A toy brand sells through several shops, each under its own name, and has its goods made under contract. It wants a wooden walking dinosaur robot kit: a tyrannosaur that a child of eight or older builds at home and then sets walking with a clap. The child should see how it works and should not need an adult for most of it. The legs must really carry the toy, and the arms and tail should move too, so that it looks alive.

It is a cheap to middling gift, so cost matters a great deal. The shops post it in a shallow box. It walks indoors on a smooth table, gets dropped now and then, and is started and stopped many times an hour. Cells are bought by the family and changed by the child. There must be a plain way to switch it off.

| Target or limit | Value |
|---|---|
| Yearly volume | 20,000 kits |
| Length, tail straight | 300 mm at most |
| Height, standing | 190 mm at most |
| Width | 135 mm at most |
| Mass without cells | 150 g at most |
| Supply | 3 V, two AA cells (IEC R6, up to 14.5 x 50.5 mm) |
| Walking speed, fresh cells | 25 mm/s or more |
| Start | a hand clap 1 m away; walks 4 s or more, then stops |
| Staying up | 9 runs in 10 on a smooth table |
| Building | one small cross-head screwdriver, no wet glue |
| Box depth, inside | 40 mm at most |
| Safety | EN 71-1 and EN 62115, age eight and up |

**Design reasoning**

**What the toy has to carry**

I expect 125 g without cells. Two cells add 0.47 N, so the weight is 0.125 x 9.81 + 0.47 = 1.7 N. I work with 1.8 N, because some sheet is denser. At each step one leg may have to take all of it.

**1. One gear motor for both legs**

Two motors would let the legs drift out of step, and would cost a second motor of about 29 g. One yellow TT gear motor, 1:48 with a shaft on both sides, keeps the legs half a turn apart for good. At 3 V it runs free at 90 rpm and stalls at 40 N mm.

**2. The cells set the width of the body**

Two cells end to end need 101 mm, but only 96.4 mm is free between the front and rear bulkheads. Side by side, in a bought holder 58 x 32 mm, they fit on a deck between side plates 33 mm apart. The holder stays open on the back, where a child can change cells. Its steel blade is the switch.

The plates are 2.5 mm thick, so the body is 38 mm wide outside. The motor shaft is only 36.8 mm long and ends inside it, so the cranks have to reach inward.

**3. A crank that reaches in through the side plate**

- Two hub discs, 21 mm across, press on each shaft end; the outer one turns in a 22 mm opening of the side plate.
- Outside them sit a 1.5 mm spacer, a 1.5 mm flange, a 3 mm eccentric and a cap.
- A wooden key ties the first five discs together. At stall it carries 40 N mm / 6.6 mm = 6 N.
- Two 14 mm screws close the stack. One enters the shaft's own hole and the other the hubs.

The throw is 7 mm, which is also the distance between the two screws. The 21 mm disc leaves 2.25 mm of wood outside the farther screw hole.

**4. One-piece legs, sliding at the shoulder**

A jointed leg would look livelier but adds pivots, each with friction and play. Here each leg is one plate. It turns on the eccentric, and its front end slides on a fixed shoulder pin, 60.8 mm ahead of the shaft. The pin stands 53.8 to 67.8 mm from the eccentric's centre. The slot leaves 1.7 mm at the near end and 0.85 mm at the far end.

The arm hangs on the leg and has the same pin through a short slot. The sliding leg swings it through about 46 degrees, with no further drive.

**5. Torque, and why the running pieces are waxed**

The worst moments, taken together with friction at 0.15:

- lift: 1.8 N x 7 mm = 12.6 N mm
- eccentric: 0.15 x 1.8 N x 10.5 mm = 2.8 N mm
- sideways tilt of the leg: standing on its inner toes gives 1.8 N x 21.8 mm = 39 N mm. Flange and cap, 24.5 mm across, take it as 1.6 N at each rim. That costs 2 x 0.15 x 1.6 N x 12.25 mm = 5.9 N mm

The sum is 21 N mm, about half the stall torque. That is just over the motor's rating of 20 N mm, but it lasts only a moment in each step. Dry wood, at 0.4, would need 36 N mm and almost stall. So eccentrics, flanges, hip caps, collars and shoulder spacers are tumbled in paraffin wax.

A 10 mm throw would step farther, but needs a 27 mm disc and about 28 N mm. Half-used cells give only about 30.

**6. Feet that waddle**

Each foot has two cross bars. The inner toes stop 1.15 mm short of the middle, so the feet pass 2.3 mm apart. The standing foot therefore can't balance the body alone, and the toy leans on to the raised foot's outer toes, 60.5 mm out. The outer toes give a wide base, but whether the waddle keeps the toy up is still open.

**7. A motor box that needs no motor screws**

Two ribs and two cheeks enclose the gearbox with 0.3 mm of play in height and in width. They take its torque, and a peg on the gearbox sits in one cheek. Windows in the ribs clear the motor's strap. The bulkheads' split tabs pass through the side plates. A screw in each of the four tabs holds the body together.

**8. Head and tail from the same sheet**

The head is nine layers on three keys, 22.5 mm thick. The eyes are bought safety eyes, locked behind by washers.

The tail is a loose chain: flat links hang on short pins cut into the upright plates, and pressed covers hold the links in place. The covers also stop the swing, at 45, 32, 61 and 39 degrees from front to rear. A driven tail would need more linkage and torque.

**9. The clap board and its leads**

A 44 x 31.6 mm board hangs under the belly, where the microphone is open and fingers reach the plugs. An amplifier and a timer are to run the motor for about five seconds; these parts and the fuse aren't drawn. The fuse holds 0.75 A, above the 0.5 A stall current, so it acts on a short and not on a blocked leg.

The holder's leads run beside the spine, through the deck, in front of the shoulder pin and into a notch in the belly rib. The motor's leads pass a hole in that rib. The cells' plug is too large for the motor's socket, so the fuse can't be bypassed.

**Making**

- All 72 wooden pieces are laser-cut plywood: 62 from 2.5 mm sheet, six from 3 mm and four from 1.5 mm.
- Sheet varies from 2.3 to 2.7 mm. Each batch is gauged and its slots are cut 0.1 mm under the tabs. Punching dies for 37 shapes couldn't follow that.
- The 3 mm eccentric gives a 2.5 mm leg 0.5 mm of end play.
- Bought: motor, holder, eyes, 16 tapping screws, foam pad, microphone, plugs and sockets, and an M2 screw, nut and nylon sleeve for each arm. The sleeve is 1 mm longer than leg and arm together, so tightening can't lock the arm.
- The sound board is FR4, etched and soldered.

**Assembly and service**

1. Box in the motor and screw on the board.
2. Put spine, holder and back rib on the deck.
3. Build the head on the front bulkhead, and the tail root on the rear one.
4. Stand motor box, shoulder pin and deck in the right side plate, then plug in the cells' leads while the chest is open.
5. Add both bulkheads and the left plate, and drive four screws.
6. Push on the cranks, hang the legs, and fit the caps.
7. Chain the tail.

A leg comes off again after two screws and one pressed cap.

**Check against the brief**

- Volume: laser cutting needs no tooling; machine time not costed.
- Cost: not shown. Laser time, bought pieces and the sound board must be priced before release.
- Length: met, about 270 mm.
- Height: met, about 170 mm, a few millimetres more in mid-stride.
- Width: met, 121 mm over the toes.
- Mass: 125 g is an estimate; to be weighed.
- Supply: met, two AA cells in series.
- Speed: to be tested. At an estimated mean load of 12 N mm the motor turns at 90 x (1 - 12/40) = 63 rpm. Two 14 mm strokes a turn give about 29 mm/s without slip.
- Start: to be tested, also for false starts from the motor's own noise.
- Staying up: to be tested. This is the weakest point, since the toy leans at every step. If it falls too often, the foot bars must be redrawn with inner toes that reach past the middle.
- Building: no wet glue. The two arm nuts must be held by finger against a locking screw; to be tested with children, and if fingers fail, a piece that holds the nut must be added to the leg's inner face, since a spanner would break the one-screwdriver limit.
- Box depth: to be tested with the packed sheets. The motor is 24.3 mm across its strap, which leaves 15.7 mm for them.
- Safety: to be tested, also for the motor's heat with a leg blocked, which only the undrawn timer or the switch cuts short.
- Drops: not shown. Shins, tail pins and pressed caps need drop tests.

The wooden bearings depend on their wax, and will slow down as it wears. How many starts it lasts has to be found by running kits; if too few, wax must be packed for renewing it.

design.py (build123d, millimetres) builds the pieces and their assembly, and ends with product, the parts list, where each made piece names the folder of its shop programs. Its other words: bodies: what moves as one, the first standing still; joins: how the copies of a body hold; joints: a tree, each at 0 in the pose drawn; holds_by: the pair that keeps a setting, or hand, or load; flexible: thin and springy; stops: copies that meet at the end of a range; loops: pins that close a linkage; cables: drawn only; order: each copy with the way it comes from, and how far; show: about six seconds of the product at work; slack: loose by nature, but captive; along: threaded on before the wire is fixed; carries: the load of its use; yearly: how many are made in a year; spec: the ratings, loads, sizes and flows of such a product; drives: what moves each axis; balances: it walks, flies, swims or balances. Part 1 of 2:

FILE: design.py
"""Walking tyrannosaur: a laser-cut plywood kit with one gear motor, started by a clap.

The motor turns two eccentrics, half a turn apart. Each carries a one-piece leg, whose slotted front end slides
on the shoulder pin; a pivot on the leg rocks the arm. The tail is a chain that sways by itself.
Body pieces are drawn in u (toward the tail) and v (toward the back), measured from the motor shaft.
"""
import math

from build123d import *


# Sheet and fits. Each batch of sanded sheet is gauged and sorted in steps of 0.1, and its thickness is entered here.
# Slot widths, tab lengths and layers follow it; running fits, the shaft's hole and the laser's offset stay as they are.
T = 2.5
THICK = 3  # plywood of eccentrics and collars, 0.3 to 0.7 over T, which gives the legs their end play
THIN = 1.5  # plywood of hip spacers and hip flanges
GRIP = 0.1  # a slot is this much smaller than its tab
SLIP = 0.3  # play round a piece that is only trapped
RUN = 0.4  # play of a wooden bearing, on the diameter
TAB = 8  # tabs of the body
PEG = 4  # keys, and tabs of ribs and tail
LEAD_IN = 0.3  # chamfer on the ends of keys and pin strips
SLOT_BULGE = 0.45  # slots that show have round ends

# Washer-head tapping screws
SCREW_D, SCREW_PITCH = 2.3, 1
SCREW_WASHER_D, SCREW_WASHER_T, SCREW_HEAD_D, SCREW_HEAD_H = 5.6, 0.5, 4, 2
SHORT_SCREW, BODY_SCREW, CRANK_SCREW = 6, 8, 14  # lengths
PILOT, SLIT = 1.8, 1.6  # hole and slit in which a screw cuts its thread
CLEAR = 2.5  # hole that a screw passes
TIP_ROOM = 0.7  # a slit runs on past the screw's tip

# TT gear motor, 1:48, with a shaft on both sides
TT_L = 70  # overall length with the front lug
TT_W = 22.5  # gearbox width
TT_T = 18.8  # gearbox thickness
TT_SHAFT = 5.4  # shaft diameter
TT_FLAT = 3.7  # shaft thickness across its two flats
TT_OUT = 9  # shaft length above the gearbox, for the wheel
TT_BACK = 9  # shaft length below z = 0, 0 where there is a shaft on one side only
TT_HX = 20.5  # mounting holes behind the shaft's axis
TT_HY = 17.5  # spacing of the two mounting holes
TT_HOLE = 3  # mounting hole
TT_LUG = 14.3  # the front lug's hole before the shaft's axis
SHAFT_L = TT_BACK + TT_T + TT_OUT
SHAFT_RING_D, MOTOR_PEG_U, MOTOR_PEG_D, MOTOR_TAG_U, MOTOR_TAG_Y = 9, -11, 4, -48, 9.2
MOTOR_RPM = 90  # at 3 V

# Body
BODY_SLOPE = 27  # the head end is up
SHOULDER_Y = 21.5  # outer face of the shoulder spacer, on which the leg slides
OUTER = SHOULDER_Y - T  # faces of the side plates
INNER = OUTER - T
RIB_V = (TT_W + SLIP + T) / 2  # the two ribs trap the gearbox and take its torque
DECK_V = RIB_V + T
DECK_TOP = DECK_V + T / 2
DECK_FRONT, DECK_REAR, DECK_TABS = -67.3, 22.5, (-54, 18)
CHEST_U, CHEST_SCREW_V, CHEST_TOP = -71.6, -1.6, 14  # front bulkhead
RUMP_U, RUMP_SCREW_V, RUMP_TOP, RUMP_BOTTOM = 27.3, 6.3, 19.3, -7  # rear bulkhead
NECK_SCREW_V, TAIL_SCREW_V = 3, 4.7
BULKHEAD_CHAMFER = 1.2
RIB_REAR = 8
BELLY_TABS = (-49.2, -16)
UPPER_RIB_FRONT, UPPER_RIB_TABS = -44, (-37, -16)
STRAP_WINDOW = (-54, -13, 6)  # from, to, width
DECK_LEAD_HOLE = (-61.5, 7.3, 6, 7.5)  # u, y, length, width: the holder's plug passes while the deck is loose
BELLY_LEAD_HOLE = (-53, 8.8, 6, 7)  # the same for the motor's plug and the belly rib
BELLY_NOTCH_L, BELLY_NOTCH_W = 8, 24  # open to the front: the holder's leads are laid in, and the front bulkhead shuts it
CHEEK_Y = (TT_T + SLIP + T) / 2
CHEEK_FRONT, CHEEK_TABS, CHEEK_TAB = -27, (-14, 2), 7  # the front tab takes a board screw
SPINE_TABS, SPINE_TAB = (-60, -52), 5
BACK_RIB_U, BACK_RIB_LAP_V, BACK_RIB_Y = -46.7, 22, INNER - 0.2
LEAD_NOTCH_Y, LEAD_NOTCH_TOP = 4.8, 25

# Cranks
THROW = 7  # also between the two screws of a hip cap, so that the outer one enters the shaft
CRANK_ANGLE = 163  # of the left eccentric, from u toward v, as the robot stands
DISC_D = 21  # hubs, spacers and eccentrics
HIP_CAP_D = 24.5
SPACER_Y = (SHAFT_L + THIN) / 2  # the spacer bears on the shaft's end, and stands out of the side plate
FLANGE_Y = SPACER_Y + THIN  # the leg runs between flange and cap
LEG_Y = FLANGE_Y + (THIN + THICK) / 2
HIP_CAP_Y = LEG_Y + THICK / 2 + T / 2
CRANK_KEY = (THROW / 2, 5.6)  # a key pins hubs, spacer, flange and eccentric together, beside the two screws
CRANK_KEY_L = 2 * T + 2 * THIN + THICK - SLIP  # it ends short of the cap
CRANK_KEY_Y = SHAFT_L / 2 - 2 * T + CRANK_KEY_L / 2  # flush with the inner hub

# Shoulders
PIN_U = -60.8
CROSS, CROSS_ANGLE = 7.5, 7  # width of the two crossed strips, and their turn in the body
CROSS_SHOULDER = 10.5  # their width between the side plates
SHOULDER_SPACER_D, COLLAR_D = 14, 10.7
SHOULDER_CAP_D = 11.8
COLLAR_Y = SHOULDER_Y + THICK / 2
SHOULDER_CAP_Y = COLLAR_Y + 1.5 * THICK + T / 2

# Arm pivots: a nylon sleeve is pressed through the leg, and the arm turns on it. It is longer than both together,
# so the M2 screw and its flange nut tighten on the sleeve's ends and squeeze no wood.
PIVOT_D, PIVOT_PITCH, PIVOT_L = 2, 0.4, 8
SLEEVE_D, SLEEVE_BORE, SLEEVE_L, SLEEVE_EDGE = 4, 2.2, 6, 0.2
NUT_FLATS, NUT_H, NUT_FLANGE_D, NUT_FLANGE_T = 4, 2, 5.5, 0.4
SLEEVE_Y = LEG_Y - T / 2  # its inner end is flush with the leg
ARM_Y = SLEEVE_Y + (T + SLEEVE_L) / 2

# Legs, from the middle of the hip, with the sole level
SOLE = -84.5
SLOT_REAR, SLOT_FRONT, SLOT_NOSE = 52.3, 71.2, 2.8  # from the hip, along the slot
ARM_SCREW, LEG_LUG_R = (-44.2, 42.7), 5.2
BAR_X = (-42.2, 14.4)
BAR_NOTCH, BAR_SCREW, BAR_TAB = 5.7, 13.5, 5.4  # heights above the sole, and the tab's width
BAR_OUT, BAR_IN = 36.3, 23  # from the leg's outer face; the inner toes of the two feet pass 2.3 apart
BAR_GAP_X, BAR_GAP_H = 4, 2.6
SHIN_RIB = (-21, -36.2, -56.4)  # x, y, angle
SHIN_RIB_L, SHIN_RIB_H = 20.4, 4.5

# Arms, from their screw
ARM_LUG_R, ARM_BOSS_R = 4.9, 10.1
ARM_HOLE_NEAR, ARM_HOLE_FAR = 16.1, 18.4  # the pin comes and goes as the leg slides

# Head, from the front face of the front bulkhead
HEAD_U = CHEST_U - T / 2
LONG_KEYS = [(-61, 7.5, 32), (-38.3, 24, 32)]  # x, y, angle
SHORT_KEY = (-30, 1.7, 47)
EYE, EYE_D, EYE_H = (-45.7, 18.4), 4.3, 1.9
EYE_STEM_D, EYE_STEM_L, EYE_WASHER_D, EYE_WASHER_T = 2, 4.5, 4.5, 1.2
NOSTRIL, NOSTRIL_SIZE = (-68.2, 2.2, 65), (3.2, 2.1)
NECK_RIBS = [(-21.9, 12, 67), (-13, 4.1, 63)]  # middle of the tab, angle
NECK_RIB_FRONT, NECK_RIB_REAR, NECK_RIB_H = -4, 15.2, 8.5

# Tail
TAIL_HINGE = (46.2, 9.1, 11)  # first hinge: u, v, angle
MIDDLE_HINGE = (18.7, -4.8, -10)  # third hinge, from the second
TAIL_POSE = (-30, -11, -2, -17)  # each hinge, from straight
LINK_PITCH, LINK_W, LINK_EYE = 11, 11.5, 5.6
LINK_RISE = (3.75, 2.9)  # of the two links of a pair, above and below its middle
FORK_DEPTH, FORK_PLAY = 7.2, 0.3
FORK_PIN = math.sqrt((LINK_EYE - RUN) ** 2 - T ** 2)  # its width: the corners run in the link's eye
LARGE_COVER = [(-9.4, 10), (12.4, 7.6), (12.4, -8.7), (-9.4, -9.5)]
SMALL_COVER = [(-7.2, 7), (10.6, 7), (10.6, -6.2), (-7.2, -7.5)]
COVER_R = 2

# Holder for two AA cells (IEC R6, 14.5 x 50.5), with a blade switch; the cells are not part of the kit
HOLDER_U, HOLDER_L, HOLDER_W, HOLDER_H, HOLDER_WALL = -9.7, 58, 32, 14.3, 1.6
CELL_Y, CELL_Z, CELL_ROOM_R = 7.6, 7.9, 7.3
HOLDER_END = HOLDER_L / 2 - HOLDER_WALL
HOLDER_BLEND = 1.4  # corners of the finger scoops and of the divider
EJECTOR_X, EJECTOR_D, EJECTOR_DEPTH = 18.4, 5, 0.15  # round marks in the troughs' floor
RIVET_D, RIVET_HEAD_D, RIVET_HEAD_T, RIVET_RECESS = 2.4, 5.5, 0.5, 0.6
SPRING_L, SPRING_TURNS, SPRING_R, SPRING_TIP_R, SPRING_WIRE = 11, 3.5, 4.5, 2.6, 0.6
BLADE_L, BLADE_W, BLADE_T, BLADE_OPEN = 32, 5.4, 0.4, 80
BLADE_ANGLE = math.degrees(math.asin((BLADE_W + RIVET_D) / 2 / (2 * CELL_Y)))  # shut, it lies on the other rivet
PAD_L, PAD_W, PAD_T = 50, 26, 0.5

# Sound board under the belly
BOARD_U, BOARD_L, BOARD_W, BOARD_T, BOARD_R = CHEEK_TABS[0], 44, 31.6, 1.6, 2
BOARD_SCREW_X, BOARD_SCREW_Y = 0, CHEEK_Y
MIC_X, MIC_HOLE = -4, 0.8

# The cells have a JST PH plug, the motor the smaller JST ZH: the cells' plug can't enter the motor's socket
SOCKET_X, SOCKET_Y = 0.8 - BOARD_L / 2, 6  # of their mouths
PH_SOCKET, PH_PLUG, PH_PITCH = (6, 7.9, 5.5), (6.85, 5.8, 4.5), 2  # length, width, height
ZH_SOCKET, ZH_PLUG, ZH_PITCH = (5, 6, 3.7), (5.5, 4.5, 3.4), 1.5
SOCKET_FLOOR, PLUG_RIB_W, PLUG_RIB_H, PLUG_OUT, PLUG_GRIP = 0.5, 2, 0.6, 2, 0.04
CELL_LEAD_D, MOTOR_LEAD_D = 1.2, 0.9  # 26 and 28 AWG

# Electret microphone capsule
MIC_D = 6  # diameter of the can
MIC_H = 2.7  # height of the can, without terminals and cloth (0.2)
MIC_FELT = 4.4  # diameter of the dust cloth
MIC_PORT = 0.8  # sound hole under the cloth
MIC_PITCH = 2.54  # between the terminals
MIC_PAD = 1.3  # solder pad
MIC_PAD_T = 0.2  # how far the solder stands out behind
MIC_PIN_D = 0.4  # pin diameter (a capsule without pins: within the solder)
MIC_PIN_L = 2  # how far the pins stand out behind (without pins: the solder's height)

# Outlines: each inner list starts at a corner and runs on to the next list's first point
SIDE_PLATE = [
    [(23.6, -12.1), (21.6, -15.8), (18.1, -19.1), (13.6, -20.6), (7.3, -20.6)],
    [(3, -21), (-4, -22.4), (-14.5, -22.6), (-23.6, -21.4), (-30.6, -20), (-39.4, -18.7), (-44.2, -18.7), (-49.3, -19.7),
     (-54.6, -20.6), (-59.7, -20.1), (-66.3, -16.8), (-72, -11.8), (-75.6, -6.5), (-77, -0.2), (-76.2, 4), (-74, 8.7), (-71.1, 12.8),
     (-66.6, 16.4), (-59.1, 20), (-49, 21.9), (-35.5, 22.4), (-20.3, 22.2), (-9.5, 21.7), (-4.3, 21.9), (-0.4, 23), (3.6, 24.9),
     (8.5, 26), (15.2, 25.1), (20.2, 23.4), (24.7, 20.5), (28.2, 16.8), (30.7, 12.5), (32.5, 7.1), (32.7, 1.4), (31.2, -4.2),
     (29.1, -8.7), (26.7, -11.2)]]
SPINE = [[(-65.3, DECK_TOP), (-65.9, 17.1), (-65.4, 18.3), (-62.5, 20.8), (-58.2, 23.7), (-53, 25.8), (-46, 27.3)], [(-39.8, 27.8)], [(-39.8, DECK_TOP)]]
BACK_RIB = [[(-BACK_RIB_Y, DECK_TOP)], [(-BACK_RIB_Y, 19.5), (-14, 23.8), (-8.5, 26.4), (0, 27.2), (8.5, 26.4), (14, 23.8)], [(BACK_RIB_Y, 19.5)], [(BACK_RIB_Y, DECK_TOP)]]
LEG = [
    [(-39.4, 41.8), (-32.4, 38.5), (-25, 35), (-17.4, 30.9), (-10.6, 26.5), (-6.6, 23.2), (-3.6, 21.3), (-0.6, 20.7), (2.7, 20.7), (5.8, 20.2),
     (9.4, 18.4), (13.2, 15.4), (16.8, 11.3), (19.4, 6.5), (20.8, 0.9), (20.8, -5.4), (19.2, -11.5), (15.7, -16.8), (8.5, -21.3), (0.6, -23.8), (-8, -24.7)],
    [(-17, -24.3), (-14.2, -26.5), (-11.7, -29.9), (-10.3, -33.8), (-10.2, -38.5), (-10.7, -44), (-10.2, -48.7), (-8.1, -53.4), (-6, -57.1),
     (-5.4, -61.2), (-6.5, -64.6), (-8.9, -66.2), (-10.8, -66.9), (-11.5, -68.4), (-11.1, -69.9)],
    [(-9.9, -70.6), (-0.3, -71.9)], [(10.4, -73.8)],
    [(10.4, -67.3), (11.6, -64.6), (14.5, -63.6), (17.5, -64.6)], [(18.7, -67.3)], [(18.7, -82.5), (18.2, -83.7)], [(17, -84.2)],
    [(12.8, -83.9), (4.9, -81.6), (-5.1, -79.9), (-15.3, -79.6), (-24.7, -80.5), (-33.6, -82.6), (-38.8, -83.9), (-42, -84.2), (-45.5, -83.9),
     (-48.9, -82.7), (-51.6, -80.8), (-53.5, -80)],
    [(-55.1, -81), (-55.7, -79), (-54.6, -76.2), (-52, -74.5)], [(-49.2, -74.5), (-49.2, -72.9)],
    [(-49.8, -71.6), (-49, -69.6), (-49.4, -67.1), (-51.1, -65.5), (-52.6, -64.8)],
    [(-53.4, -63.5), (-51.5, -61.6), (-48.5, -60.9), (-45.8, -62.1)],
    [(-43.4, -64.9), (-35.6, -64.2), (-28.4, -63.1), (-23.2, -61.5), (-19.8, -58.7), (-18.4, -54.8), (-18.8, -50.8), (-22.6, -44.8), (-27.7, -37.7)],
    [(-33.2, -29.6), (-35.6, -27.6), (-38, -24.5), (-39.3, -20.3), (-38.9, -16.7), (-37.3, -12.8), (-35.4, -9.7), (-31.5, -5.4), (-27.6, -2.5)],
    [(-24.5, -0.6)],
    [(-24.4, 2), (-27.9, 2.1), (-31.4, 3.4), (-35.4, 6.3), (-39.9, 9.7), (-45, 12.8), (-55.3, 18.3), (-59.7, 20.8), (-64.1, 23.8), (-68.1, 27.3),
     (-69.7, 30.8), (-69.6, 34.7), (-68.3, 38.6), (-65.6, 41.7), (-62.4, 43.5), (-59.7, 43.8), (-57.1, 43), (-53.8, 41.4), (-51.9, 40.6), (-50, 41)],
    [(-48.8, 42.5)]]
FOOT_BAR = [
    [(-BAR_IN, 0)],
    [(BAR_OUT, 0), (36, 1.8), (34, 3.3), (29, 4.4), (20, 6), (13, 7.4), (9.2, 9.6), (7.8, 13), (7.2, 16.8), (5.2, 18.9)], [(2, 19.3)], [(0, 19.3)],
    [(0, BAR_NOTCH)], [(-T, BAR_NOTCH), (-5.5, 4.6), (-9, 3.9), (-13, 4.1), (-17, 4.4), (-20.5, 3.6), (-22.6, 1.9)]]
ARM = [
    [(-4.9, 0)], [(-4.9, -8)], [(-5.9, -23)], [(-5.1, -33.8), (-5.3, -34.7)],
    [(-5.9, -35.3), (-9.2, -36), (-12.7, -36.5), (-16.3, -36.2), (-19, -35.9), (-20.6, -36.8), (-22.1, -39.4), (-23.6, -42.3), (-23.9, -45), (-23.1, -47.1)],
    [(-22.2, -48.2), (-21.7, -49.4), (-20.1, -50.1), (-18.3, -49.6)],
    [(-17.1, -48.5)], [(-18.3, -48.1), (-18.9, -46.5), (-19.4, -44.4), (-18.8, -42.1), (-16.9, -40.8), (-14.2, -40.9), (-9.9, -42), (-5.1, -42.5), (-1.5, -41.5), (1.1, -40.3)],
    [(3.7, -39.4)], [(5.1, -23)], [(4.9, -8)], [(4.9, 0)]]
NECK_PLATE = [
    [(0, CHEST_TOP)], [(2.2, CHEST_TOP)],
    [(2.2, 16.3), (-0.1, 16.6), (-2.4, 17.7), (-6.4, 20.4), (-12.7, 25.1), (-19.2, 29.6), (-25.1, 32.8), (-29.5, 34.2), (-34.4, 34), (-39.5, 32),
     (-45.3, 28.2), (-54.2, 21.7), (-59.8, 17.8), (-66.2, 13.6), (-71, 9.9), (-73.3, 6.8), (-74.3, 3.4), (-74.6, -0.1), (-74.2, -3.2), (-72.7, -5.5),
     (-70, -6.7), (-66.5, -6), (-61.5, -2.7), (-56.1, 2), (-50.5, 6.4), (-46, 5.4), (-43.6, 0.8)],
    [(-44, -2.4), (-46.2, -2.9), (-48.2, -3.9), (-50.4, -6.3), (-51.9, -9.2), (-53.9, -10.9), (-54.5, -12), (-53.6, -12.9), (-51.7, -13.1), (-49.4, -12.5),
     (-45.5, -10.4), (-39.9, -7.6), (-32.7, -4.8), (-28.1, -3.2), (-25.2, -2.9), (-21.9, -4.3), (-18.5, -7.4), (-13.8, -11.5), (-9.1, -14.8), (-4.5, -16.4)],
    [(0, -16.6)]]
BROW = [(-53.8, 23.2), (-51.6, 26.4), (-49.2, 28.3), (-46.3, 29.1), (-41.1, 29), (-35.7, 28.6), (-33, 27.2), (-31.2, 24.1), (-30.2, 21.4)]
FACE_PLATE = [
    [(-67.5, 5.9), (-67.1, 7.2), (-65.7, 8.6), (-61.3, 11.7)], [(-56.3, 15), (-55.3, 19.1), *BROW],
    [(-29.8, 19.3), (-32.3, 17), (-34.7, 14.1), (-36.3, 10.4), (-37.3, 8.2), (-38.8, 6.8), (-41, 6.5), (-45.7, 7.1), (-48.5, 7.2), (-50.3, 6.4),
     (-52.4, 3.9), (-55.9, 0.2), (-59.7, -2.9), (-62.7, -4.4), (-64.9, -4.3), (-66.7, -2.5)],
    [(-67.4, -0.5), (-66.3, 1.1), (-66.2, 3)]]
EYE_OPENING = [[(-51.8, 16.8), (-48, 19.8), (-44.5, 22.4), (-42.5, 22.8), (-41, 21.5), (-40.6, 19.4), (-41.4, 17.7)], [(-45.4, 15.1), (-48.6, 15), (-51, 15.5)]]
UPPER_TEETH = [(-62.6, -6.3), (-62.4, -4), (-60.1, -5.1), (-59.8, -2.4), (-57.3, -4.5), (-57.1, -1), (-54.5, -2.8), (-54.7, 0.8), (-52.6, -0.9), (-52.8, 3.4), (-50.9, 2.4)]
LOWER_TEETH = [(-44.2, -2.4), (-44.4, -3.3), (-46.9, -3.1), (-45.7, -5.9), (-48.2, -6), (-46.9, -8.1), (-47.4, -9.5), (-49.3, -10), (-48.6, -12.1), (-50.7, -12.6),
               (-50, -14.6), (-53.3, -14.8), (-51.8, -16.8)]
JAW_PLATE = [
    [(-55.3, 19.6), (-63.3, 13.9), (-68.6, 9.8), (-70.5, 7.2), (-71.3, 3.4), (-71.2, -0.8), (-69.7, -4.1), (-67.4, -5.8), (-64.8, -6.4)],
    *([corner] for corner in UPPER_TEETH), [(-50.5, 5.9), (-47.7, 3.1), (-45.6, 0.3)], *([corner] for corner in LOWER_TEETH),
    [(-53.4, -18.2), (-51.6, -20.1), (-49.1, -20.8), (-46.4, -19.9), (-43.8, -17.3), (-40.2, -12.7), (-36.5, -8.9), (-31.9, -5.7), (-27.3, -2.5),
     (-24.7, 0.8), (-24, 4.8), (-25, 9), (-27.1, 12.6), (-29, 15.3), (-29.6, 18.3), *BROW[::-1]]]
SKULL = [(-34, 26), (-38, 27.8), (-43, 26), (-55, 16.6), (-63, 10.8), (-65.2, 6.8), (-62, 3.2), (-56, 5.6), (-49, 9), (-42, 4), (-34, -2), (-28.5, -2)]
HEAD_SPACER = [[(-32.5, 22), *SKULL, (-26, 2.5)], [(-27, 8)]]
NECK_OVERLAY = [
    [(-31.8, 22.3), *SKULL],
    [(-24.6, 3.2), (-20.4, 1.6), (-17, -0.8), (-12, -5.2), (-8.9, -6.7), (-5.5, -5.3), (-4, 0.9), (-3.8, 5.1), (-4.1, 9), (-5.7, 11.8), (-8.8, 14.1), (-16, 19.3),
     (-23.5, 24.3), (-26.3, 25.5), (-28.6, 24.9)]]
TAIL_ROOT = [
    [(RUMP_U + T / 2, RUMP_TOP)], [(25.6, RUMP_TOP)], [(25.6, 21.9), (36, 22.9), (44.5, 23.1), (47.6, 22.2), (49.1, 20.2)], [(49.6, 17)],
    [(51.7, 4), (51.6, 1.6), (49.8, -0.2), (42.2, -2.9), (36, -5)], [(RUMP_U + T / 2, RUMP_BOTTOM)]]
TAIL_MIDDLE = [
    [(-3.8, 6), (-3, 8.4), (-0.8, 9.4), (2.7, 9.1), (11.1, 7.6), (19.5, 5.8), (22.6, 4.5), (23.7, 2.3)], [(23.6, -0.2)],
    [(21.9, -10), (20.9, -12.2), (18.5, -12.9), (12.7, -12.3), (7.1, -11.8), (1.1, -11.3), (-2.4, -10.4)], [(-3.8, -7.8)]]
TAIL_TIP = [
    [(-3.7, 4.9), (-3.2, 6.7), (-1.4, 7.9), (1.7, 7.9), (7.6, 6.9), (15.7, 6), (24, 6.8), (31.9, 9.4), (39.2, 13.9), (44.4, 19.1)], [(47.9, 24.2)],
    [(48.9, 23.9), (48.1, 19.9), (45.5, 13.3), (41.2, 6.9), (35.6, 1.3), (30.3, -2), (22.2, -4.9), (12.8, -6.6), (4.2, -7.7), (-1.2, -8), (-3.2, -6.8)], [(-3.7, -4.9)]]
TAIL_TIP_HOLES = [
    [(12.9, 1.6), (12.1, -0.1), (13.1, -2.2), (15.5, -2.6), (18.4, -2), (20.7, -1.4), (21.3, 0.5), (20.1, 2.1), (17, 1.9), (14.7, 1.7)],
    [(26.8, 4.2), (26.7, 2.7), (28.1, 1.7), (29.9, 2.1), (31.5, 3), (32.9, 3.9), (32.7, 5.3), (31.3, 6), (29.2, 5)]]
HOLDER_SIDE = [(-HOLDER_END, 7.5), (-24.2, 7.5), (-22.5, 12.5), (-11.8, 12.5), (-9.6, 7.6), (8.6, 7.6), (10.7, 12.5), (22, 12.5), (23, 7.5), (HOLDER_END, 7.5)]
HOLDER_DIVIDER = [(-HOLDER_END, 0), (-HOLDER_END, 13.1), (-21.3, 13.1), (-7.7, 5.6), (8.8, 5.6), (21.1, 12.8), (24.2, 12.8), (24.2, 0)]


def outline(runs):
    """A face inside straight and curved runs."""
    with BuildSketch() as sketch:
        with BuildLine():
            for run, following in zip(runs, runs[1:] + runs[:1]):
                if len(run) == 1:
                    Line(run[0], following[0])
                else:
                    Spline(*run, following[0])
        make_face()
    return sketch.sketch


def spot(x, y, angle=0):
    return Location((x, y, 0), (0, 0, angle))


def mortise(length):
    """The slot for a tab, along x."""
    with BuildSketch() as sketch:
        Rectangle(length - GRIP, T - GRIP)
    return sketch.sketch


def round_mortise(length):
    """The slot for a tab, along x, with round ends."""
    x, y = (length - GRIP) / 2, (T - GRIP) / 2
    with BuildSketch() as sketch:
        with BuildLine():
            Line((-x, -y), (x, -y))
            ThreePointArc((x, -y), (x + SLOT_BULGE, 0), (x, y))
            Line((x, y), (-x, y))
            ThreePointArc((-x, y), (-x - SLOT_BULGE, 0), (-x, -y))
        make_face()
    return sketch.sketch


def slit(screw):
    """The slit in a tab that takes a screw, from the tab's end along +x."""
    with BuildSketch() as sketch:
        Rectangle(screw + TIP_ROOM, SLIT, align=(Align.MIN, Align.CENTER))
    return sketch.sketch


def cross_hole():
    with BuildSketch() as sketch:
        Rectangle(CROSS - GRIP, T - GRIP)
        Rectangle(T - GRIP, CROSS - GRIP)
    return sketch.sketch


def lead_hole(u, y, length, width):
    with BuildSketch() as sketch:
        with Locations((u, y)):
            RectangleRounded(length, width, 1)
    return sketch.sketch


def tabbed_strip(front, rear, tabs):
    """A floor between the side plates, with its tabs."""
    with BuildSketch() as sketch:
        with Locations(((front + rear) / 2, 0)):
            Rectangle(rear - front, 2 * INNER)
        with Locations(*[(u, 0) for u in tabs]):
            Rectangle(TAB, 2 * OUTER)
    return sketch.sketch


def fork(rise):
    """The mouth of a tail plate, for its front or rear end, with two pins that point at each other; a link just passes between them."""
    with BuildSketch() as sketch:
        Rectangle(2 * FORK_DEPTH, 2 * (rise + FORK_PLAY) + T)
        with Locations(spot(0, (T + FORK_PLAY) / 2), spot(0, -(T + FORK_PLAY) / 2, 180)):
            Rectangle(FORK_PIN, FORK_DEPTH, align=(Align.CENTER, Align.MIN), mode=Mode.SUBTRACT)
    return sketch.sketch


# ---- Body

def make_side_plate():
    with BuildPart() as plate:
        with BuildSketch():
            add(outline(SIDE_PLATE))
            Circle(DISC_D / 2 + 0.5, mode=Mode.SUBTRACT)  # the crank's hub turns in here
            with Locations(*[(u, DECK_V) for u in DECK_TABS], *[(u, -RIB_V) for u in BELLY_TABS], *[(u, RIB_V) for u in UPPER_RIB_TABS],
                           spot(CHEST_U, CHEST_SCREW_V, 90), spot(RUMP_U, RUMP_SCREW_V, 90)):
                add(round_mortise(TAB), mode=Mode.SUBTRACT)
            with Locations(spot(PIN_U, 0, CROSS_ANGLE)):
                add(cross_hole(), mode=Mode.SUBTRACT)
        extrude(amount=T / 2, both=True)
    return plate.part


def make_deck():
    with BuildPart() as deck:
        with BuildSketch():
            add(tabbed_strip(DECK_FRONT, DECK_REAR, DECK_TABS))
            with Locations(*[(u, 0) for u in SPINE_TABS]):
                add(mortise(SPINE_TAB), mode=Mode.SUBTRACT)
            add(lead_hole(*DECK_LEAD_HOLE), mode=Mode.SUBTRACT)
        extrude(amount=T / 2, both=True)
    return deck.part


def motor_rib(front, tabs):
    """A rib with slots for the cheeks and a window for the motor's strap."""
    start, end, width = STRAP_WINDOW
    with BuildSketch() as sketch:
        add(tabbed_strip(front, RIB_REAR, tabs))
        with Locations(*[(u, side * CHEEK_Y) for u in CHEEK_TABS for side in (-1, 1)]):
            add(mortise(CHEEK_TAB), mode=Mode.SUBTRACT)
        with Locations(((start + end) / 2, 0)):
            RectangleRounded(end - start, width, 0.5, mode=Mode.SUBTRACT)
    return sketch.sketch


def make_belly_rib():
    with BuildPart() as rib:
        with BuildSketch():
            add(motor_rib(HEAD_U, BELLY_TABS))
            add(lead_hole(*BELLY_LEAD_HOLE), mode=Mode.SUBTRACT)
            add(lead_hole(HEAD_U, 0, 2 * BELLY_NOTCH_L, BELLY_NOTCH_W), mode=Mode.SUBTRACT)
        extrude(amount=T / 2, both=True)
    return rib.part


def make_upper_rib():
    with BuildPart() as rib:
        extrude(motor_rib(UPPER_RIB_FRONT, UPPER_RIB_TABS), amount=T / 2, both=True)
    return rib.part


def make_motor_cheek():
    with BuildPart() as cheek:
        with BuildSketch():
            with Locations(((CHEEK_FRONT + RIB_REAR) / 2, 0)):
                Rectangle(RIB_REAR - CHEEK_FRONT, 2 * RIB_V - T)
            with Locations(*[(u, 0) for u in CHEEK_TABS]):
                Rectangle(CHEEK_TAB, 2 * RIB_V + T)
            Circle((SHAFT_RING_D + SLIP) / 2, mode=Mode.SUBTRACT)
            with Locations((MOTOR_PEG_U, 0)):
                Circle((MOTOR_PEG_D + SLIP) / 2, mode=Mode.SUBTRACT)
            with Locations(spot(CHEEK_TABS[0], -RIB_V - T / 2, 90)):
                add(slit(BODY_SCREW - BOARD_T), mode=Mode.SUBTRACT)
        extrude(amount=T / 2, both=True)
    return cheek.part


def bulkhead(bottom, top, screw_v, slot_v):
    """A cross wall with a split tab on each side, and a slot for the neck or the tail."""
    with BuildPart() as wall:
        with BuildSketch() as sketch:
            with Locations((0, (bottom + top) / 2)):
                Rectangle(2 * INNER, top - bottom)
            chamfer(sketch.vertices().group_by(Axis.Y)[-1], BULKHEAD_CHAMFER)
            with Locations((0, screw_v)):
                Rectangle(2 * OUTER, TAB)
            with Locations(spot(-OUTER, screw_v), spot(OUTER, screw_v, 180)):
                add(slit(BODY_SCREW), mode=Mode.SUBTRACT)
            with Locations(spot(0, slot_v, 90)):
                add(mortise(TAB), mode=Mode.SUBTRACT)
        extrude(amount=T / 2, both=True)
    return wall.part


def make_front_bulkhead():
    return bulkhead(T / 2 - RIB_V, CHEST_TOP, CHEST_SCREW_V, NECK_SCREW_V)


def make_rear_bulkhead():
    return bulkhead(RUMP_BOTTOM, RUMP_TOP, RUMP_SCREW_V, TAIL_SCREW_V)


def make_spine():
    with BuildPart() as spine:
        with BuildSketch():
            add(outline(SPINE))
            with Locations(*[(u, DECK_V) for u in SPINE_TABS]):
                Rectangle(SPINE_TAB, T)
            with Locations((BACK_RIB_U, BACK_RIB_LAP_V)):
                Rectangle(T - GRIP, 10, align=(Align.CENTER, Align.MIN), mode=Mode.SUBTRACT)
        extrude(amount=T / 2, both=True)
    return spine.part


def make_back_rib():
    with BuildPart() as rib:
        with BuildSketch():
            add(outline(BACK_RIB))
            with Locations((0, BACK_RIB_LAP_V)):
                Rectangle(T - GRIP, 10, align=(Align.CENTER, Align.MAX), mode=Mode.SUBTRACT)
            with Locations((LEAD_NOTCH_Y, LEAD_NOTCH_TOP)):
                RectangleRounded(2, 15, 0.9, align=(Align.CENTER, Align.MAX), mode=Mode.SUBTRACT)
        extrude(amount=T / 2, both=True)
    return rib.part


# ---- Cranks and shoulders

def shaft_hole():
    """For the TT motor's shaft of 5.4 with two flats."""
    with BuildSketch() as sketch:
        Circle((TT_SHAFT - GRIP) / 2)
        Rectangle(TT_FLAT - GRIP, TT_SHAFT, mode=Mode.INTERSECT)
    return sketch.sketch


def make_hub():
    with BuildPart() as hub:
        with BuildSketch():
            Circle(DISC_D / 2)
            add(shaft_hole(), mode=Mode.SUBTRACT)
            with Locations((THROW, 0)):
                Circle(PILOT / 2, mode=Mode.SUBTRACT)
            with Locations(CRANK_KEY):
                add(mortise(PEG), mode=Mode.SUBTRACT)
        extrude(amount=T / 2, both=True)
    return hub.part


def crank_plate(diameter, thickness, keyed=True):
    with BuildPart() as disc:
        with BuildSketch():
            Circle(diameter / 2)
            with Locations((0, 0), (THROW, 0)):
                Circle(CLEAR / 2, mode=Mode.SUBTRACT)
            if keyed:
                with Locations(CRANK_KEY):
                    add(mortise(PEG), mode=Mode.SUBTRACT)
        extrude(amount=thickness / 2, both=True)
    return disc.part


def plain_key(length):
    with BuildPart() as key:
        with BuildSketch() as sketch:
            Rectangle(PEG, length)
            chamfer(sketch.vertices(), LEAD_IN)
        extrude(amount=T / 2, both=True)
    return key.part


def make_crank_key():
    return plain_key(CRANK_KEY_L)


def make_hip_spacer():
    return crank_plate(DISC_D, THIN)


def make_hip_flange():
    return crank_plate(HIP_CAP_D, THIN)


def make_eccentric():
    return crank_plate(DISC_D, THICK)


def make_hip_cap():
    return crank_plate(HIP_CAP_D, T, keyed=False)


def make_pin_strip():
    reach = SHOULDER_CAP_Y + T / 2
    with BuildPart() as strip:
        with BuildSketch() as sketch:
            Rectangle(2 * reach, CROSS)
            chamfer(sketch.vertices(), LEAD_IN)
            Rectangle(2 * INNER, CROSS_SHOULDER)
            Rectangle(reach, T - GRIP, align=(Align.MIN, Align.CENTER), mode=Mode.SUBTRACT)
        extrude(amount=T / 2, both=True)
    return strip.part


def pin_ring(diameter, thickness):
    with BuildPart() as ring:
        with BuildSketch():
            Circle(diameter / 2)
            add(cross_hole(), mode=Mode.SUBTRACT)
        extrude(amount=thickness / 2, both=True)
    return ring.part


def make_shoulder_spacer():
    return pin_ring(SHOULDER_SPACER_D, T)


def make_collar():
    return pin_ring(COLLAR_D, THICK)


def make_shoulder_cap():
    return pin_ring(SHOULDER_CAP_D, T)


# ---- Legs and arms

def shoulder_slot():
    """Along -x from the hip."""
    half = (COLLAR_D + RUN) / 2
    with BuildSketch() as sketch:
        with BuildLine():
            Line((-SLOT_FRONT, -half), (-SLOT_REAR, -half))
            ThreePointArc((-SLOT_REAR, -half), (half - SLOT_REAR, 0), (-SLOT_REAR, half))
            Line((-SLOT_REAR, half), (-SLOT_FRONT, half))
            ThreePointArc((-SLOT_FRONT, half), (-SLOT_FRONT - SLOT_NOSE, 0), (-SLOT_FRONT, -half))
        make_face()
    return sketch.sketch


def make_leg():
    with BuildPart() as leg:
        with BuildSketch():
            add(outline(LEG))
            with Locations(ARM_SCREW):
                Circle(LEG_LUG_R)
                Circle((SLEEVE_D - GRIP) / 2, mode=Mode.SUBTRACT)
            Circle((DISC_D + RUN) / 2, mode=Mode.SUBTRACT)
            add(shoulder_slot(), rotation=-SLOT_SLOPE, mode=Mode.SUBTRACT)
            with Locations(spot(*SHIN_RIB)):
                add(mortise(PEG), mode=Mode.SUBTRACT)
            with Locations(*[spot(x, SOLE + BAR_SCREW, 90) for x in BAR_X]):
                add(round_mortise(BAR_TAB), mode=Mode.SUBTRACT)
            with Locations(*[(x, SOLE) for x in BAR_X]):
                Rectangle(T - GRIP, 2 * BAR_NOTCH, mode=Mode.SUBTRACT)
        extrude(amount=T / 2, both=True)
    return leg.part


def make_foot_bar():
    with BuildPart() as bar:
        with BuildSketch():
            add(outline(FOOT_BAR))
            with Locations((-T, BAR_SCREW)):
                Rectangle(T, BAR_TAB, align=(Align.MIN, Align.CENTER))
                add(slit(SHORT_SCREW), mode=Mode.SUBTRACT)
            with Locations((BAR_GAP_X, 0)):
                Rectangle(T, 2 * BAR_GAP_H, mode=Mode.SUBTRACT)
        extrude(amount=T / 2, both=True)
    return bar.part


def fin(front, rear, height):
    """A half oval that stands on a plate by one tab, at x = 0."""
    with BuildPart() as rib:
        with BuildSketch():
            with Locations(((front + rear) / 2, 0)):
                Ellipse((rear - front) / 2, height)
                Rectangle(2 * (rear - front), 2 * height, align=(Align.CENTER, Align.MAX), mode=Mode.SUBTRACT)
            Rectangle(PEG, T, align=(Align.CENTER, Align.MAX))
        extrude(amount=T / 2, both=True)
    return rib.part


def make_shin_rib():
    return fin(-SHIN_RIB_L / 2, SHIN_RIB_L / 2, SHIN_RIB_H)


def make_arm():
    with BuildPart() as arm:
        with BuildSketch():
            add(outline(ARM))
            Circle(ARM_LUG_R)
            Circle((SLEEVE_D + RUN) / 2, mode=Mode.SUBTRACT)
            with Locations((0, -ARM_HOLE_NEAR)):
                Circle(ARM_BOSS_R)
            with Locations((0, -(ARM_HOLE_NEAR + ARM_HOLE_FAR) / 2)):
                SlotCenterToCenter(ARM_HOLE_FAR - ARM_HOLE_NEAR, COLLAR_D + RUN, rotation=90, mode=Mode.SUBTRACT)
        extrude(amount=T / 2, both=True)
    return arm.part


# ---- Head

def head_layer(runs, keys):
    with BuildSketch() as sketch:
        add(outline(runs))
        with Locations(*[spot(*key) for key in keys]):
            add(round_mortise(PEG), mode=Mode.SUBTRACT)
    return sketch.sketch


def make_neck_plate():
    with BuildPart() as plate:
        with BuildSketch():
            add(head_layer(NECK_PLATE, [*LONG_KEYS, SHORT_KEY]))
            with Locations(spot(T, NECK_SCREW_V, 180)):
                Rectangle(T, TAB, align=(Align.MIN, Align.CENTER))
                add(slit(SHORT_SCREW), mode=Mode.SUBTRACT)
        extrude(amount=T / 2, both=True)
    return plate.part


def make_neck_overlay():
    with BuildPart() as plate:
        with BuildSketch():
            add(head_layer(NECK_OVERLAY, [*LONG_KEYS, SHORT_KEY]))
            with Locations(*[spot(*rib) for rib in NECK_RIBS]):
                add(mortise(PEG), mode=Mode.SUBTRACT)
        extrude(amount=T / 2, both=True)
    return plate.part


def make_head_spacer():
    with BuildPart() as plate:
        with BuildSketch():
            add(head_layer(HEAD_SPACER, [*LONG_KEYS, SHORT_KEY]))
            with Locations(EYE):
                Circle(EYE_WASHER_D / 2 + SLIP, mode=Mode.SUBTRACT)
        extrude(amount=T / 2, both=True)
    return plate.part


def make_jaw_plate():
    with BuildPart() as plate:
        with BuildSketch():
            add(head_layer(JAW_PLATE, [*LONG_KEYS, SHORT_KEY]))
            with Locations(EYE):
                Circle((EYE_STEM_D - GRIP) / 2, mode=Mode.SUBTRACT)
            with Locations(spot(*NOSTRIL)):
                SlotOverall(*NOSTRIL_SIZE, mode=Mode.SUBTRACT)
        extrude(amount=T / 2, both=True)
    return plate.part


def make_face_plate():
    with BuildPart() as plate:
        with BuildSketch():
            add(head_layer(FACE_PLATE, LONG_KEYS))
            add(outline(EYE_OPENING), mode=Mode.SUBTRACT)
        extrude(amount=T / 2, both=True)
    return plate.part


def make_long_key():
    return plain_key(9 * T)


def make_short_key():
    return plain_key(7 * T)


def make_neck_rib():
    return fin(NECK_RIB_FRONT, NECK_RIB_REAR, NECK_RIB_H)


def make_eye():
    with BuildPart() as eye:
        with BuildSketch(Plane.XZ):
            with BuildLine():
                Polyline((0, EYE_H), (0, -EYE_STEM_L), (EYE_STEM_D / 2 - 0.3, -EYE_STEM_L), (EYE_STEM_D / 2, 0.3 - EYE_STEM_L), (EYE_STEM_D / 2, 0), (EYE_D / 2, 0))
                TangentArc((0, EYE_H), (EYE_D / 2, 0), tangent=(1, 0))
            make_face()
        revolve(axis=Axis.Z)
    return eye.part


def make_eye_washer():
    with BuildPart() as washer:
        Cylinder(EYE_WASHER_D / 2, EYE_WASHER_T)
        Hole((EYE_STEM_D - GRIP) / 2)
    return washer.part


# ---- Tail

def make_tail_root():
    with BuildPart() as plate:
        with BuildSketch():
            add(outline(TAIL_ROOT))
            with Locations((RUMP_U - T / 2, TAIL_SCREW_V)):
                Rectangle(T, TAB, align=(Align.MIN, Align.CENTER))
                add(slit(SHORT_SCREW), mode=Mode.SUBTRACT)
            with Locations(spot(*TAIL_HINGE)):
                add(fork(LINK_RISE[0]), mode=Mode.SUBTRACT)
        extrude(amount=T / 2, both=True)
    return plate.part


def make_tail_middle():
    with BuildPart() as plate:
        with BuildSketch():
            add(outline(TAIL_MIDDLE))
            add(fork(LINK_RISE[0]), mode=Mode.SUBTRACT)
            with Locations(spot(*MIDDLE_HINGE)):
                add(fork(LINK_RISE[1]), mode=Mode.SUBTRACT)
        extrude(amount=T / 2, both=True)
    return plate.part


def make_tail_tip():
    with BuildPart() as plate:
        with BuildSketch():
            add(outline(TAIL_TIP))
            add(fork(LINK_RISE[1]), mode=Mode.SUBTRACT)
        extrude(amount=T / 2, both=True)
        for points in TAIL_TIP_HOLES:
            with BuildSketch():
                with BuildLine():
                    Spline(*points, periodic=True)
                make_face()
            extrude(amount=T, both=True, mode=Mode.SUBTRACT)
    return plate.part


def make_tail_link():
    with BuildPart() as link:
        with BuildSketch():
            SlotCenterToCenter(LINK_PITCH, LINK_W)
            Rectangle(PEG, LINK_W + 2 * T)
            with GridLocations(LINK_PITCH, 0, 2, 1):
                Circle(LINK_EYE / 2, mode=Mode.SUBTRACT)
        extrude(amount=T / 2, both=True)
    return link.part


def tail_cover(corners, rise):
    with BuildPart() as cover:
        with BuildSketch() as sketch:
            Polygon(*corners[::-1], align=None)
            fillet(sketch.vertices(), COVER_R)
            with Locations((0, rise), (0, -rise)):
                add(round_mortise(PEG), mode=Mode.SUBTRACT)
        extrude(amount=T / 2, both=True)
    return cover.part


def make_large_tail_cover():
    return tail_cover(LARGE_COVER, LINK_RISE[0])


def make_small_tail_cover():
    return tail_cover(SMALL_COVER, LINK_RISE[1])


# ---- Sound board

def make_sound_board():
    with BuildPart() as board:
        with BuildSketch():
            RectangleRounded(BOARD_L, BOARD_W, BOARD_R)
            with Locations((BOARD_SCREW_X, BOARD_SCREW_Y), (BOARD_SCREW_X, -BOARD_SCREW_Y)):
                Circle(CLEAR / 2, mode=Mode.SUBTRACT)
            with Locations((MIC_X - MIC_PITCH / 2, 0), (MIC_X + MIC_PITCH / 2, 0)):
                Circle(MIC_HOLE / 2, mode=Mode.SUBTRACT)
        extrude(amount=BOARD_T)
    return board.part


# ---- Bought pieces

BOTTOM = (Align.CENTER, Align.CENTER, Align.MIN)
TOP = (Align.CENTER, Align.CENTER, Align.MAX)

def washer_head_screw(length, d=SCREW_D, tip=1):
    with BuildPart() as screw:
        with BuildSketch(Plane.XZ):
            with BuildLine():
                Polyline((1, SCREW_HEAD_H), (0, SCREW_HEAD_H), (0, -length), (d / 2 - 0.85 * tip, -length), (d / 2, 1.2 * tip - length), (d / 2, 0),
                         (SCREW_WASHER_D / 2, 0), (SCREW_WASHER_D / 2, SCREW_WASHER_T), (SCREW_HEAD_D / 2, SCREW_WASHER_T))
                TangentArc((SCREW_HEAD_D / 2, SCREW_WASHER_T), (1, SCREW_HEAD_H), tangent=(0, 1))
            make_face()
        revolve(axis=Axis.Z)
        with Locations(Location((0, 0, SCREW_HEAD_H), (0, 0, 30)), Location((0, 0, SCREW_HEAD_H), (0, 0, 120))):
            Box(2.3, 0.55, 1.2, align=TOP, mode=Mode.SUBTRACT)  # cross recess, PH1
    return screw.part


def make_short_screw():
    return washer_head_screw(SHORT_SCREW)


def make_arm_screw():
    return washer_head_screw(PIVOT_L, PIVOT_D, tip=0.2)


def make_body_screw():
    return washer_head_screw(BODY_SCREW)


def make_crank_screw():
    return washer_head_screw(CRANK_SCREW)


def make_arm_sleeve():
    with BuildPart() as sleeve:
        Cylinder(SLEEVE_D / 2, SLEEVE_L, align=BOTTOM)
        chamfer(sleeve.edges().filter_by(GeomType.CIRCLE), SLEEVE_EDGE)
        Cylinder(SLEEVE_BORE / 2, SLEEVE_L, align=BOTTOM, mode=Mode.SUBTRACT)
    return sleeve.part


def make_arm_nut():
    with BuildPart() as nut:
        with BuildSketch():
            RegularPolygon(NUT_FLATS / 2, 6, major_radius=False)
        extrude(amount=NUT_H)
        Cylinder(NUT_FLANGE_D / 2, NUT_FLANGE_T, align=BOTTOM)
        Hole(PIVOT_D / 2)
    return nut.part


def make_tt_gearbox():
    with BuildPart() as box:
        with Locations((-7.5, 0, TT_T / 2)):
            Box(37.6, TT_W, TT_T)
        fillet(box.edges().filter_by(Axis.Z).group_by(Axis.X)[-1], 5)
        fillet(box.edges().filter_by(Axis.Z).group_by(Axis.X)[0], 1.5)
        chamfer(box.faces().sort_by(Axis.Z)[-1].edges() + box.faces().sort_by(Axis.Z)[0].edges(), 0.5)
        with BuildSketch(Plane.XY.offset(TT_T / 2 + 2)):
            with Locations((-7.5, 0)):
                Rectangle(50, 50)
                RectangleRounded(37, TT_W - 0.6, 4.7, mode=Mode.SUBTRACT)
        extrude(amount=0.3, mode=Mode.SUBTRACT)  # parting line of the two halves
        with Locations((TT_LUG - 3, 0, TT_T / 2)):
            Box(6, 5.4, 3)  # front lug
        with Locations((TT_LUG, 0, TT_T / 2)):
            Cylinder(2.7, 3)
            Cylinder(TT_HOLE / 2, 4, mode=Mode.SUBTRACT)
        with Locations((0, 0, TT_T)):
            Cylinder(4.5, 0.8)  # ring round the shaft
        with Locations((-11, 0, -1)):
            Cylinder(2, 2)  # locating peg
        with Locations((-16, TT_W / 2 - 0.1, TT_T / 2), (-16, 0.1 - TT_W / 2, TT_T / 2)):
            Box(2, 1.8, 3)  # hooks for the strap
        with Locations((-TT_HX, TT_HY / 2, 0), (-TT_HX, -TT_HY / 2, 0)):
            Cylinder(TT_HOLE / 2, 3 * TT_T, mode=Mode.SUBTRACT)
        Cylinder(TT_SHAFT / 2 + 0.1, 3 * TT_T, mode=Mode.SUBTRACT)
    return box.part


def make_tt_motor():
    end = TT_LUG + 2.7 - TT_L + 1  # inside the strap
    with BuildPart() as motor:
        with BuildSketch(Plane.YZ.offset(-26.3)):
            Circle(10.1)
            Rectangle(21, 15.1, mode=Mode.INTERSECT)
        extrude(amount=end + 28.3)
        with BuildSketch(Plane.YZ.offset(end + 2)):
            Circle(5)  # rear bearing
        extrude(amount=-1)
        with Locations((end + 4, 0, 8.2), (end + 4, 0, -8.2)):
            Box(0.4, 2.2, 2)  # solder tabs
    return motor.part.moved(Location((0, 0, TT_T / 2)))


def make_tt_strap():
    end = TT_LUG + 2.7 - TT_L
    with BuildPart() as strap:
        with Locations(((end - 14) / 2, 0, TT_T / 2)):
            Box(-14 - end, TT_W + 1.8, 5.4)
        with Locations((end + 31, 0, TT_T / 2)):
            Box(60, TT_W + 0.2, 6, mode=Mode.SUBTRACT)
        with Locations((-16, 0, TT_T / 2)):
            Box(2.4, TT_W + 4, 3.4, mode=Mode.SUBTRACT)  # windows that catch the hooks
    return strap.part


def make_tt_shaft():
    with BuildPart() as shaft:
        with BuildSketch(Plane.XY.offset(-TT_BACK)):
            Circle(TT_SHAFT / 2)
            Rectangle(TT_FLAT, TT_SHAFT, mode=Mode.INTERSECT)
        extrude(amount=TT_BACK + TT_T + TT_OUT)
        with Locations((0, 0, TT_T / 2)):
            Cylinder(TT_SHAFT / 2, TT_T - 1)  # round in its bearings
        with Locations((0, 0, TT_T + TT_OUT), (0, 0, -TT_BACK)):
            Cylinder(0.9, 14, mode=Mode.SUBTRACT)  # for the wheel's screw
    return shaft.part


def make_holder_tray():
    with BuildPart() as tray:
        with BuildSketch(Plane.YZ):  # two troughs, whose outer walls curl over the cells
            Rectangle(HOLDER_W, CELL_Z, align=(Align.CENTER, Align.MIN))
            with Locations((0, CELL_Z)):
                SlotOverall(HOLDER_W, HOLDER_W - 2 * CELL_Y)
                SlotCenterToCenter(2 * CELL_Y, 2 * CELL_ROOM_R, mode=Mode.SUBTRACT)
            Rectangle(HOLDER_W, HOLDER_H, align=(Align.CENTER, Align.MIN), mode=Mode.INTERSECT)
        extrude(amount=HOLDER_END, both=True)
        with BuildSketch(Plane.XZ) as scoops:
            Polygon(*HOLDER_SIDE, (HOLDER_END, HOLDER_H + 1), (-HOLDER_END, HOLDER_H + 1), align=None)
            fillet([v for v in scoops.vertices() if abs(v.X) < HOLDER_END - 1], HOLDER_BLEND)
        extrude(amount=HOLDER_W, both=True, mode=Mode.SUBTRACT)
        with BuildSketch(Plane.XZ) as divider:
            Polygon(*HOLDER_DIVIDER[::-1], align=None)
            fillet([v for v in divider.vertices() if v.Y > 0 and v.X > 1 - HOLDER_END], HOLDER_BLEND)
        extrude(amount=0.4, both=True)
        with BuildSketch(Plane.XY.offset(CELL_Z - CELL_ROOM_R - EJECTOR_DEPTH)):
            with GridLocations(2 * EJECTOR_X, 2 * CELL_Y, 2, 2):
                Circle(EJECTOR_D / 2)
        extrude(amount=CELL_ROOM_R, mode=Mode.SUBTRACT)
        for end in (Plane.YZ, Plane.YZ.rotated((0, 0, 180))):
            with BuildSketch(end.offset(HOLDER_END)) as wall:
                Rectangle(HOLDER_W, HOLDER_H, align=(Align.CENTER, Align.MIN))
                fillet(wall.vertices().group_by(Axis.Y)[-1], 3.5)
                with Locations((CELL_Y, CELL_Z), (-CELL_Y, CELL_Z)):
                    Circle(RIVET_D / 2, mode=Mode.SUBTRACT)
                with Locations((0, CELL_Z)):
                    Rectangle(2.2, 4.5, mode=Mode.SUBTRACT)
            extrude(amount=HOLDER_WALL)
            with BuildSketch(end.offset(HOLDER_L / 2)):
                with Locations((CELL_Y, CELL_Z), (-CELL_Y, CELL_Z)):
                    Circle(3.7)
            extrude(amount=-RIVET_RECESS, mode=Mode.SUBTRACT)
    return tray.part


def make_holder_rivet():
    """The wall's inner face is z = 0, the cell lies toward +z."""
    grip = HOLDER_WALL - RIVET_RECESS
    with BuildPart() as rivet:
        with Locations((0, 0, -grip)):
            Cylinder(RIVET_D / 2, grip + BLADE_T, align=BOTTOM)
            Cylinder(RIVET_D / 2 + 0.3, 0.5, align=TOP)
            with PolarLocations(1.6, 6):
                Box(1.8, 1.2, 0.4, align=TOP)  # the split end, spread like a star
        with Locations((0, 0, BLADE_T)):
            Cylinder(RIVET_HEAD_D / 2, RIVET_HEAD_T, align=BOTTOM)
    return rivet.part


def make_holder_spring():
    coil = Helix(SPRING_L / SPRING_TURNS, SPRING_L, SPRING_R, center=(0, 0, SPRING_WIRE / 2),
                 cone_angle=-math.degrees(math.atan((SPRING_R - SPRING_TIP_R) / SPRING_L)))
    with BuildPart() as spring:
        with BuildSketch(Plane(coil @ 0, z_dir=coil % 0)):
            Circle(SPRING_WIRE / 2)
        sweep(path=coil, is_frenet=True)
        with BuildSketch(Plane.XY.offset(-0.1)):  # the end turns, wound flat round the rivet's head
            Circle(SPRING_R + SPRING_WIRE)
            Circle(RIVET_HEAD_D / 2, mode=Mode.SUBTRACT)
        extrude(amount=SPRING_WIRE - 0.1)
    return spring.part


def make_switch_blade():
    with BuildPart() as blade:
        with BuildSketch():
            with Locations(((BLADE_L - BLADE_W / 2) / 2, 0)):
                SlotCenterToCenter(BLADE_L - BLADE_W / 2, BLADE_W)
            Circle(RIVET_D / 2 + 0.03, mode=Mode.SUBTRACT)
        extrude(amount=BLADE_T / 2, both=True)
    return blade.part


def make_holder_pad():
    with BuildPart() as pad:
        Box(PAD_L, PAD_W, PAD_T, align=BOTTOM)
    return pad.part


def make_mic_can():
    with BuildPart() as can:
        Cylinder(MIC_D / 2, MIC_H, align=(Align.CENTER, Align.CENTER, Align.MIN))
        fillet(can.edges().group_by(Axis.Z)[-1], 0.25)
        fillet(can.edges().group_by(Axis.Z)[0], 0.15)  # the edge is rolled over the board
        Cylinder(MIC_D / 2 - 0.6, 0.2, align=(Align.CENTER, Align.CENTER, Align.MIN), mode=Mode.SUBTRACT)
        with Locations((0, 0, 0.2)):
            Cylinder(MIC_D / 2 - 0.2, MIC_H - 0.4, align=(Align.CENTER, Align.CENTER, Align.MIN), mode=Mode.SUBTRACT)
        with Locations((0, 0, MIC_H)):
            Cylinder(MIC_PORT / 2, 1, mode=Mode.SUBTRACT)
    return can.part


def make_mic_cloth():
    with BuildPart() as cloth:
        with Locations((0, 0, MIC_H)):
            Cylinder(MIC_FELT / 2, 0.2, align=(Align.CENTER, Align.CENTER, Align.MIN))
    return cloth.part


def make_mic_board():
    with BuildPart() as board:
        with Locations((0, 0, 0.2)):
            Cylinder(MIC_D / 2 - 0.2, 0.4, align=(Align.CENTER, Align.CENTER, Align.MIN))
    return board.part


def make_mic_terminals():
    with BuildPart() as terminals:
        with Locations((-MIC_PITCH / 2, 0, 0.2), (MIC_PITCH / 2, 0, 0.2)):
            Cylinder(MIC_PAD / 2, MIC_PAD_T + 0.2, align=(Align.CENTER, Align.CENTER, Align.MAX))
            Cylinder(MIC_PIN_D / 2, MIC_PIN_L + 0.2, align=(Align.CENTER, Align.CENTER, Align.MAX))
        with Locations((MIC_PITCH / 2, 0, 0.2)):  # the track that joins ground to the can
            Box(MIC_D / 2 - 0.6 - MIC_PITCH / 2, MIC_PAD / 2, 0.05, align=(Align.MIN, Align.CENTER, Align.MAX))
    return terminals.part


def plug_section(width, height):
    """A JST housing with the rib that keys it, seen from the wires."""
    with BuildSketch() as sketch:
        with Locations((0, SOCKET_FLOOR)):
            Rectangle(width, height - PLUG_RIB_H, align=(Align.CENTER, Align.MIN))
            Rectangle(PLUG_RIB_W, height, align=(Align.CENTER, Align.MIN))
    return sketch.sketch


def jst_socket(size, plug_size, pitch):
    """Its mouth is at x = 0."""
    length, width, height = plug_size
    with BuildPart() as socket:
        Box(*size, align=(Align.MIN, Align.CENTER, Align.MIN))
        with BuildSketch(Plane.YZ):
            add(plug_section(width - PLUG_GRIP, height))
        extrude(amount=length - PLUG_OUT, mode=Mode.SUBTRACT)
        with Locations((size[0], pitch / 2), (size[0], -pitch / 2)):
            Box(pitch, 0.5, 0.4, align=(Align.MIN, Align.CENTER, Align.MIN))  # solder tails
    return socket.part


def jst_plug(length, width, height):
    with BuildPart() as plug:
        with BuildSketch(Plane.YZ.offset(-PLUG_OUT)):
            add(plug_section(width, height))
        extrude(amount=length)
    return plug.part


def make_socket():
    return jst_socket(PH_SOCKET, PH_PLUG, PH_PITCH)


def make_plug():
    return jst_plug(*PH_PLUG)


def make_motor_socket():
    return jst_socket(ZH_SOCKET, ZH_PLUG, ZH_PITCH)


def make_motor_plug():
    return jst_plug(*ZH_PLUG)


# ---- Where everything stands. Frames have x toward the tail, y to the right flank and z up.

LEFT, RIGHT = -1, 1
SIDES = (LEFT, RIGHT)


def crank_angle(side):
    return CRANK_ANGLE + (180 if side == RIGHT else 0)


def hip_uv(side):
    return THROW * math.cos(math.radians(crank_angle(side))), THROW * math.sin(math.radians(crank_angle(side)))


def slot_tilt(side):
    """How much steeper than the body the line from hip to shoulder pin is."""
    u, v = hip_uv(side)
    return -math.degrees(math.atan2(v, u - PIN_U))


def turned(x, z, angle):
    """A frame within the upright plane, turned as seen from the left."""
    return Pos(x, 0, z) * Rot(0, -angle, 0)


def point(frame, x=0, y=0, z=0):
    return [round(c, 3) for c in (frame * Pos(x, y, z)).position]


def way(frame, x, y, z):
    return [round(c, 5) for c in (frame * Pos(x, y, z)).position - frame.position]


SLOT_SLOPE = BODY_SLOPE + slot_tilt(RIGHT)  # the right foot stands flat
SHAFT_Z = -SOLE + THROW * math.sin(math.radians(CRANK_ANGLE - BODY_SLOPE))
BODY = turned(0, SHAFT_Z, -BODY_SLOPE)
HEAD = BODY * Pos(HEAD_U, 0, 0)
PIN = BODY * turned(PIN_U, 0, CROSS_ANGLE)
HOLDER = BODY * Pos(HOLDER_U, 0, DECK_TOP + PAD_T)
BOARD = BODY * Pos(BOARD_U, 0, -RIB_V - T / 2) * Rot(180, 0, 0)
CRANK = {side: BODY * turned(0, 0, crank_angle(side)) for side in SIDES}
JOURNAL = {side: CRANK[side] * Pos(THROW, 0, 0) * Rot(0, 0, 180) for side in SIDES}  # turned over: x points to the shaft, y to the left
LEGS = {side: BODY * turned(*hip_uv(side), SLOT_SLOPE - slot_tilt(side)) for side in SIDES}


def arm_frame(side):
    screw = (LEGS[side] * turned(*ARM_SCREW, 0)).position
    reach = screw - PIN.position
    return turned(screw.X, screw.Z, -math.degrees(math.atan2(reach.X, reach.Z)))


ARMS = {side: arm_frame(side) for side in SIDES}
TAIL = [BODY * turned(*TAIL_HINGE) * Rot(0, 0, TAIL_POSE[0])]  # first link, middle plate, second link, tip
TAIL.append(TAIL[0] * Pos(LINK_PITCH, 0, 0) * Rot(0, 0, TAIL_POSE[1]))
TAIL.append(TAIL[1] * turned(*MIDDLE_HINGE) * Rot(0, 0, TAIL_POSE[2]))
TAIL.append(TAIL[2] * Pos(LINK_PITCH, 0, 0) * Rot(0, 0, TAIL_POSE[3]))
LINKS = [frame * Pos(LINK_PITCH / 2, 0, 0) for frame in TAIL[::2]]
BLADE = HOLDER * Pos(HOLDER_END - BLADE_T / 2, -CELL_Y, CELL_Z) * Rot(BLADE_ANGLE, 0, 0)
MICROPHONE = BOARD * Pos(MIC_X, 0, BOARD_T)
SOCKETS = {side: BOARD * Pos(SOCKET_X, -side * SOCKET_Y, BOARD_T) for side in SIDES}  # cells on the left, motor on the right


def flank(frame, y=0):
    """A flat piece that stands lengthwise, with its middle at y."""
    return frame * Pos(0, y, 0) * Rot(90, 0, 0)


def across(frame, x=0):
    """A flat piece that stands across."""
    return frame * Pos(x, 0, 0) * Plane.YZ.location


def facing(frame, x, y, z, side):
    """A screw or eye whose head looks to that side."""
    return frame * Pos(x, y, z) * Rot(-90 * side, 0, 0)


def standing_out(frame, x, z, angle, y):
    """A rib on a face at y."""
    return frame * turned(x, z, angle) * Pos(0, y, 0) * Rot(180 * (y < 0), 0, 0)


def holder_contact(end, side):
    return HOLDER * Pos(end * HOLDER_END, side * CELL_Y, CELL_Z) * Rot(0, -90 * end, 0)
